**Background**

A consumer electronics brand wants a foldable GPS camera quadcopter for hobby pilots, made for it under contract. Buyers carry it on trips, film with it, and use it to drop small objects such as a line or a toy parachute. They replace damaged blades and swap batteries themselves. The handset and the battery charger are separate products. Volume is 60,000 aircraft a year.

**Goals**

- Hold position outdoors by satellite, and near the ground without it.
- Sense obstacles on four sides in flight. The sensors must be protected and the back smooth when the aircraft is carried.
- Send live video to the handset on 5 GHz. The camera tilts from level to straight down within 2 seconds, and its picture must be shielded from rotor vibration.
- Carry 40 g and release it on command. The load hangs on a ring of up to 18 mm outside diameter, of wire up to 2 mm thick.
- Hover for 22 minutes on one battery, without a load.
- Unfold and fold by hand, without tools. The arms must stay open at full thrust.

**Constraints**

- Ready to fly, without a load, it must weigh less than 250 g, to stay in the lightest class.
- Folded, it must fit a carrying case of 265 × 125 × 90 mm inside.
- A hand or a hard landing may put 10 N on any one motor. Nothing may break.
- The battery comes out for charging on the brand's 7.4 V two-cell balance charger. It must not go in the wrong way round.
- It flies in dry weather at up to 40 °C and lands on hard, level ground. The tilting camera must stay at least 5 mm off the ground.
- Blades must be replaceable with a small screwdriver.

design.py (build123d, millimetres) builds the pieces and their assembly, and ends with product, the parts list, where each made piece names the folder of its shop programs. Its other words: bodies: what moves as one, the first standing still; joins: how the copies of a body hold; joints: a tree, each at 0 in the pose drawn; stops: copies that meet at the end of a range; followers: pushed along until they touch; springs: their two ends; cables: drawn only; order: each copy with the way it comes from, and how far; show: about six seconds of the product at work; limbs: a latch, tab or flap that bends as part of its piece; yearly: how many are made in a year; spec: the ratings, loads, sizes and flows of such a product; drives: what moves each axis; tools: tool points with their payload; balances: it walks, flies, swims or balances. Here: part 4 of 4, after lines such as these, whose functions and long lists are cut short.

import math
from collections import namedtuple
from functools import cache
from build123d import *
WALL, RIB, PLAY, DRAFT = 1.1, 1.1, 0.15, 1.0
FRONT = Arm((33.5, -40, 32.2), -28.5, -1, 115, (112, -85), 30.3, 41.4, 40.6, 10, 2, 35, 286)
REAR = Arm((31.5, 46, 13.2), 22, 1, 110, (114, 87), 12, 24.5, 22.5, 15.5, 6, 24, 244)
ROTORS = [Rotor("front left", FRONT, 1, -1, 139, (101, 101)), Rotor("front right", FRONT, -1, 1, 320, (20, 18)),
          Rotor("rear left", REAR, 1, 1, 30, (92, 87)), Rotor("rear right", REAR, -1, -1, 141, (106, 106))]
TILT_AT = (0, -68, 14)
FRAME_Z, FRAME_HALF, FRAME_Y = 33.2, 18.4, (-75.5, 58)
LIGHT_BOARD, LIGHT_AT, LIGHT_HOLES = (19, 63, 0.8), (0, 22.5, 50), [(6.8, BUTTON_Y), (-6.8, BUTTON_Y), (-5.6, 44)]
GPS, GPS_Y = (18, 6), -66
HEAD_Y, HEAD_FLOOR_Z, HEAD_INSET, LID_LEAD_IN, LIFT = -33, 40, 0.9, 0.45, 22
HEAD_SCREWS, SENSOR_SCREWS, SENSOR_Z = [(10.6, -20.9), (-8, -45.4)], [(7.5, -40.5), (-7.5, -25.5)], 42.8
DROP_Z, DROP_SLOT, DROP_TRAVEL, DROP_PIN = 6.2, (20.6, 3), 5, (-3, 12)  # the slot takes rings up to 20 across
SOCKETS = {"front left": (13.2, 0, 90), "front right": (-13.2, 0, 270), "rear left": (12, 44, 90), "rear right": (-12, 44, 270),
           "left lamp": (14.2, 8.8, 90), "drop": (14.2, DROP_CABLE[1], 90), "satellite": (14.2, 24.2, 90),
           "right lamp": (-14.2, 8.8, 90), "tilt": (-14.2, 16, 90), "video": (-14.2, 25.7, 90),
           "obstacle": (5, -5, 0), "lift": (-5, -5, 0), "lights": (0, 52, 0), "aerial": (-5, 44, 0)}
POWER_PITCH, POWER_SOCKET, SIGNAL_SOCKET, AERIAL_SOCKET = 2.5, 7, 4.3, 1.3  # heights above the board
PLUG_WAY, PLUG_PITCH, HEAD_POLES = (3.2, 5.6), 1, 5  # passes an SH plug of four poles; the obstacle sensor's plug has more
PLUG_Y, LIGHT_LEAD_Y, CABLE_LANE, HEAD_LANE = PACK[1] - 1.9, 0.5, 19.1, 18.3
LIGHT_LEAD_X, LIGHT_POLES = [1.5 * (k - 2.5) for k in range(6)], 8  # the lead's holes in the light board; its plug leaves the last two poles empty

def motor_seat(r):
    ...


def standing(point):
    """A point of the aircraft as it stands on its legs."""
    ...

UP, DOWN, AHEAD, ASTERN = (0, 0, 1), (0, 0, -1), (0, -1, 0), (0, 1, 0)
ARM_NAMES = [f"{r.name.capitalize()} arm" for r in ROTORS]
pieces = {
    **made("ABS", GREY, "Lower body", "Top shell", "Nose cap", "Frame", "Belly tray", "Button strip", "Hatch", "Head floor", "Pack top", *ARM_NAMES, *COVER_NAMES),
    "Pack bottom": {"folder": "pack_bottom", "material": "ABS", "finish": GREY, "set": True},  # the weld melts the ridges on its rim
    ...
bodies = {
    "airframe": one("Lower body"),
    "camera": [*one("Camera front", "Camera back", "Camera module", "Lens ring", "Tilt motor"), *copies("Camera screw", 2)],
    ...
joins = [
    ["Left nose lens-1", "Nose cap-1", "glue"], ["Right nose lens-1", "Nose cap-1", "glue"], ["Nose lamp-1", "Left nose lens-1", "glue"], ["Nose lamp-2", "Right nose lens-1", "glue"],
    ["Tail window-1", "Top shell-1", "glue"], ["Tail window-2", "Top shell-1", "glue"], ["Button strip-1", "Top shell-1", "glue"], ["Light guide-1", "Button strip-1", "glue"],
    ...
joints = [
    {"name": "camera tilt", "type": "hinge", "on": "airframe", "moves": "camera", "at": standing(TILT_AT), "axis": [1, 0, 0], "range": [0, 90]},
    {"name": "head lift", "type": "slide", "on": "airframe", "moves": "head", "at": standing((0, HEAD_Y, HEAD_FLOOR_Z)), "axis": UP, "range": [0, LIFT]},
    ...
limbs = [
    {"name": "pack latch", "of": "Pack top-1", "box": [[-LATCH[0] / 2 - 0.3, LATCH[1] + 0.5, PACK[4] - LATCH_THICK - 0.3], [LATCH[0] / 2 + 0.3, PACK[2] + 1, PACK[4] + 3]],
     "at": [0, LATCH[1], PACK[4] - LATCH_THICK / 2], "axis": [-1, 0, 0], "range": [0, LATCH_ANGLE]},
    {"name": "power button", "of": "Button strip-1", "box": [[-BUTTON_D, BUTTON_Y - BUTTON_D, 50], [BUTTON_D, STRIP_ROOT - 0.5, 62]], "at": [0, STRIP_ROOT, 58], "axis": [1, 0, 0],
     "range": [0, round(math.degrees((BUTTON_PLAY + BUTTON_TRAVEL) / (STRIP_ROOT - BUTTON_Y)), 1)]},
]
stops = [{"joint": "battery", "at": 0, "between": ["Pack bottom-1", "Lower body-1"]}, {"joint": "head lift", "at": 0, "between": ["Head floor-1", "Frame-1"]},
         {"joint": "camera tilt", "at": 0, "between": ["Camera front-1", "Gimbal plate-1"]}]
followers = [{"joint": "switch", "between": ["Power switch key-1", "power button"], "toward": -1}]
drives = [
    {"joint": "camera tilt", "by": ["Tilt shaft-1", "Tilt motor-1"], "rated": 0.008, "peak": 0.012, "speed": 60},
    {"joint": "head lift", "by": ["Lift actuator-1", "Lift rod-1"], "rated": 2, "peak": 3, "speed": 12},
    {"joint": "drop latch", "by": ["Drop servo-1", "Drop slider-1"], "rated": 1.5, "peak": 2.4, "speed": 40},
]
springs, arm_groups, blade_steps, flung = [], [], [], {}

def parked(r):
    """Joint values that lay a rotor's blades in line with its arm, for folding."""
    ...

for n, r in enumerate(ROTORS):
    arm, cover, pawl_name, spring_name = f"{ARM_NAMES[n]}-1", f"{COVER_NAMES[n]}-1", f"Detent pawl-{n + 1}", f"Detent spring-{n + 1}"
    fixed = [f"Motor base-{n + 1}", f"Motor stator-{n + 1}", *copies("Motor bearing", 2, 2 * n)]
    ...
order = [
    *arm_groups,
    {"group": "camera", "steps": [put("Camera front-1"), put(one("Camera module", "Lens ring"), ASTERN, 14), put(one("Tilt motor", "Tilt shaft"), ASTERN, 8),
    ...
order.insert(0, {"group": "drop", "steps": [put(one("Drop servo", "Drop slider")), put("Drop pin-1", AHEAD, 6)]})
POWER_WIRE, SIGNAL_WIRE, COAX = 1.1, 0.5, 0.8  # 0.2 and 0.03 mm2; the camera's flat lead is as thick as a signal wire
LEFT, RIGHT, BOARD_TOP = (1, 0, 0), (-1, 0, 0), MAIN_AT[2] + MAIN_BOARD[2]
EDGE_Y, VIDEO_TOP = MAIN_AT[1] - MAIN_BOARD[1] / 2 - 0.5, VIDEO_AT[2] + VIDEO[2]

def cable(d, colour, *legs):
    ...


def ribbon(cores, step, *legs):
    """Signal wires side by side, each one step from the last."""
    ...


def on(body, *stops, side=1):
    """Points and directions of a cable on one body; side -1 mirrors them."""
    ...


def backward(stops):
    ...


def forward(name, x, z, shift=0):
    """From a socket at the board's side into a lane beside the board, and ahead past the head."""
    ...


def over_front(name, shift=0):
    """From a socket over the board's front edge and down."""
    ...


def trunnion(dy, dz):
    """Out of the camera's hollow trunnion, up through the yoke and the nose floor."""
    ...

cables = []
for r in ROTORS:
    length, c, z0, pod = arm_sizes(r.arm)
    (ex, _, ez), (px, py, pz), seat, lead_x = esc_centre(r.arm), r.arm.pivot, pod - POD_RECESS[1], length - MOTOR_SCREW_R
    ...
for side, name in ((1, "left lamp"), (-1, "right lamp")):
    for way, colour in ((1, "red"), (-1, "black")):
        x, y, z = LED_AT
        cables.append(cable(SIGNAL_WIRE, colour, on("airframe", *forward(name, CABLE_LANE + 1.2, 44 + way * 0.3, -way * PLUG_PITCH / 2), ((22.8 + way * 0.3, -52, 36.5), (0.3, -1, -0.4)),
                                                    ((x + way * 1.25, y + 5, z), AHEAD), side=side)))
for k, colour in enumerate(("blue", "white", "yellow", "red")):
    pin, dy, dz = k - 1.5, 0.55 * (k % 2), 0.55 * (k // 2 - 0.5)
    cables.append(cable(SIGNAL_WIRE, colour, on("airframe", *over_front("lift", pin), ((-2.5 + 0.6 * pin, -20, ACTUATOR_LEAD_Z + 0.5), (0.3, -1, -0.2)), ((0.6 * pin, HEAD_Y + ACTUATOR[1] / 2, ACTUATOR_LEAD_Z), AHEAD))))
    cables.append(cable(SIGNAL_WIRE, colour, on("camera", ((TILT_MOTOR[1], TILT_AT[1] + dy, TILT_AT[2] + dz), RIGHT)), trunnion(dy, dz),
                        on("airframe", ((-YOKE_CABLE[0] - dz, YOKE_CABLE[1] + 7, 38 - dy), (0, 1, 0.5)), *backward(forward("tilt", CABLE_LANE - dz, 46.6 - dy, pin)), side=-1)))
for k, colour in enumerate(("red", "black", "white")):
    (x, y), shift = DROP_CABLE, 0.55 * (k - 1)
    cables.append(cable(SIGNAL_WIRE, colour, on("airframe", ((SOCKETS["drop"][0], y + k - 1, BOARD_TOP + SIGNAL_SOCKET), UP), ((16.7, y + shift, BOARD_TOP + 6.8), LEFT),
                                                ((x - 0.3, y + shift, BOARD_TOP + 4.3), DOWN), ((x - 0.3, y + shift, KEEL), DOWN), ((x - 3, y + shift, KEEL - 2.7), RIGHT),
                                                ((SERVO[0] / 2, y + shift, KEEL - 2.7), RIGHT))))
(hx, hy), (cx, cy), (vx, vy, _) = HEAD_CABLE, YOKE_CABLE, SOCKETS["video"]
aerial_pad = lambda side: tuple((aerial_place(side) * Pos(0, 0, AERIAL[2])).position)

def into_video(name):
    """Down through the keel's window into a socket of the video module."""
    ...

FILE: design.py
def light_core(k):
    """From its hole in the light board to its pole on the main board."""
    (x, y, _), pad, z = SOCKETS["lights"], LIGHT_LEAD_X[k], LIGHT_AT[2]
    pole = x + PLUG_PITCH * (k - (LIGHT_POLES - 1) / 2)
    return cable(SIGNAL_WIRE, "grey" if k else "red", on("airframe", ((pad, LIGHT_LEAD_Y, z), DOWN), ((pad, LIGHT_LEAD_Y + 2.6, z - 2.6), ASTERN),
                                                         ((pole, y - 3.4, z - 3), ASTERN), ((pole, y, BOARD_TOP + SIGNAL_SOCKET), DOWN)))


cables += [
    *ribbon(6, (0, 0.3, 0.45), on("airframe", *forward("satellite", CABLE_LANE + 0.6, 46.4), ((17.5, -53, 39), (-0.3, -1, -0.2)), ((14.5, GPS_Y + 2, 37.6), (-0.6, -1, 0)), ((GPS[0] / 2 - 0.5, GPS_Y - 1, FRAME_Z + WALL + 3.2), RIGHT))),
    *ribbon(4, (SIGNAL_WIRE, 0, 0), on("airframe", *over_front("obstacle")),
          on("head", ((hx, hy, 29 - LIFT / 2), UP), ((hx, hy, SENSOR_Z - 1.6), UP), ((hx, HEAD_Y + 10, SENSOR_Z + 0.4), AHEAD))),
    cable(SIGNAL_WIRE, "orange", on("camera", ((-3.6, TILT_AT[1] - 3.6, TILT_AT[2]), RIGHT)), trunnion(-0.7, 0),
          on("airframe", ((cx + 0.9, cy + 3.5, 34.6), (0.2, 1, 0)), ((-17, -47, 29), (0, 1, -0.9)), ((-12, HEAD_Y, 19), (0.5, 1, -0.5)), *into_video("camera"))),
    *ribbon(6, (0.25, 0.45, 0), on("airframe", ((vx, vy, BOARD_TOP + SIGNAL_SOCKET), UP), ((vx - 2.5, vy - 0.6, BOARD_TOP + 7), (-1, -0.3, 0)), ((-CABLE_LANE, vy - 2.2, BOARD_TOP + 3), (0, -0.4, -1)),
                                  ((-CABLE_LANE - 0.2, 19.5, 31), (0, -0.4, -1)), ((-CABLE_LANE - 0.8, 8, 21), (0, -1, -0.3)), ((-CABLE_LANE, -11, 18), (0.2, -1, 0)), *into_video("ribbon"))),
    *(light_core(k) for k in range(len(LIGHT_LEAD_X))),
    cable(COAX, "black", on("airframe", ((*SOCKETS["aerial"][:2], BOARD_TOP + AERIAL_SOCKET), (-0.6, -1, 0.1)), ((-9.6, 32, BOARD_TOP + 3), AHEAD), ((-9.6, EDGE_Y + 5, BOARD_TOP + 3), AHEAD),
                            ((-14, EDGE_Y + 1, BOARD_TOP + 3), RIGHT), ((-CABLE_LANE, EDGE_Y, BOARD_TOP - 1), DOWN), ((-CABLE_LANE - 0.5, EDGE_Y - 2, FRAME_Z - 4), (0, -0.3, -1)), (aerial_pad(-1), RIGHT))),
    cable(COAX, "black", on("airframe", *backward(into_video("aerial")), (aerial_pad(1), LEFT))),
]

spin = lambda turns: {f"{r.name} rotor": 360 * turns * r.spin for r in ROTORS}
show = [
    {"move": {**spin(1), **flung, "head lift": LIFT}, "seconds": 1},
    {"move": {**spin(3), "camera tilt": 45}, "seconds": 1, "steady": True},
    {"move": {**spin(5), "camera tilt": 90, "drop latch": DROP_TRAVEL}, "seconds": 1, "steady": True},
    {"move": {**{f"{r.name} rotor": 360 * 6 * r.spin + parked(r)[f"{r.name} rotor"] for r in ROTORS}, "camera tilt": 0, "head lift": 0, "drop latch": 0}, "seconds": 1},
    *({"move": {f"{r.name} fold": arm.sweep for r in ROTORS if r.arm is arm}, "seconds": 1} for arm in (REAR, FRONT)),
]

product = {
    "name": "Folding GPS camera quadcopter with drop latch",
    "yearly": 60000,
    "pieces": pieces, "bodies": bodies, "joins": joins, "joints": joints, "limbs": limbs, "stops": stops, "followers": followers, "springs": springs,
    "drives": drives, "cables": cables, "order": order, "show": show,
    "tools": [{"on": "Drop pin-1", "at": standing((0, 0, DROP_Z)), "payload_kg": 0.04}],  # an estimate; with it, full thrust is still 1.8 times the weight
    "balances": True,
    "spec": {"grams": 246, "volts": 7.4, "watts": 100, "run_hours": 0.37,
             # A hand or a hard landing puts four times the aircraft's weight on one pod
             "loads": [*({"on": f"{name}-1", "newtons": 10, "way": UP, "at": standing(motor_seat(r).position)} for name, r in zip(ARM_NAMES, ROTORS) if r.side > 0),
                       *({"joint": f"{r.name} fold", "newtons": 10} for r in ROTORS if r.side > 0)]},
}
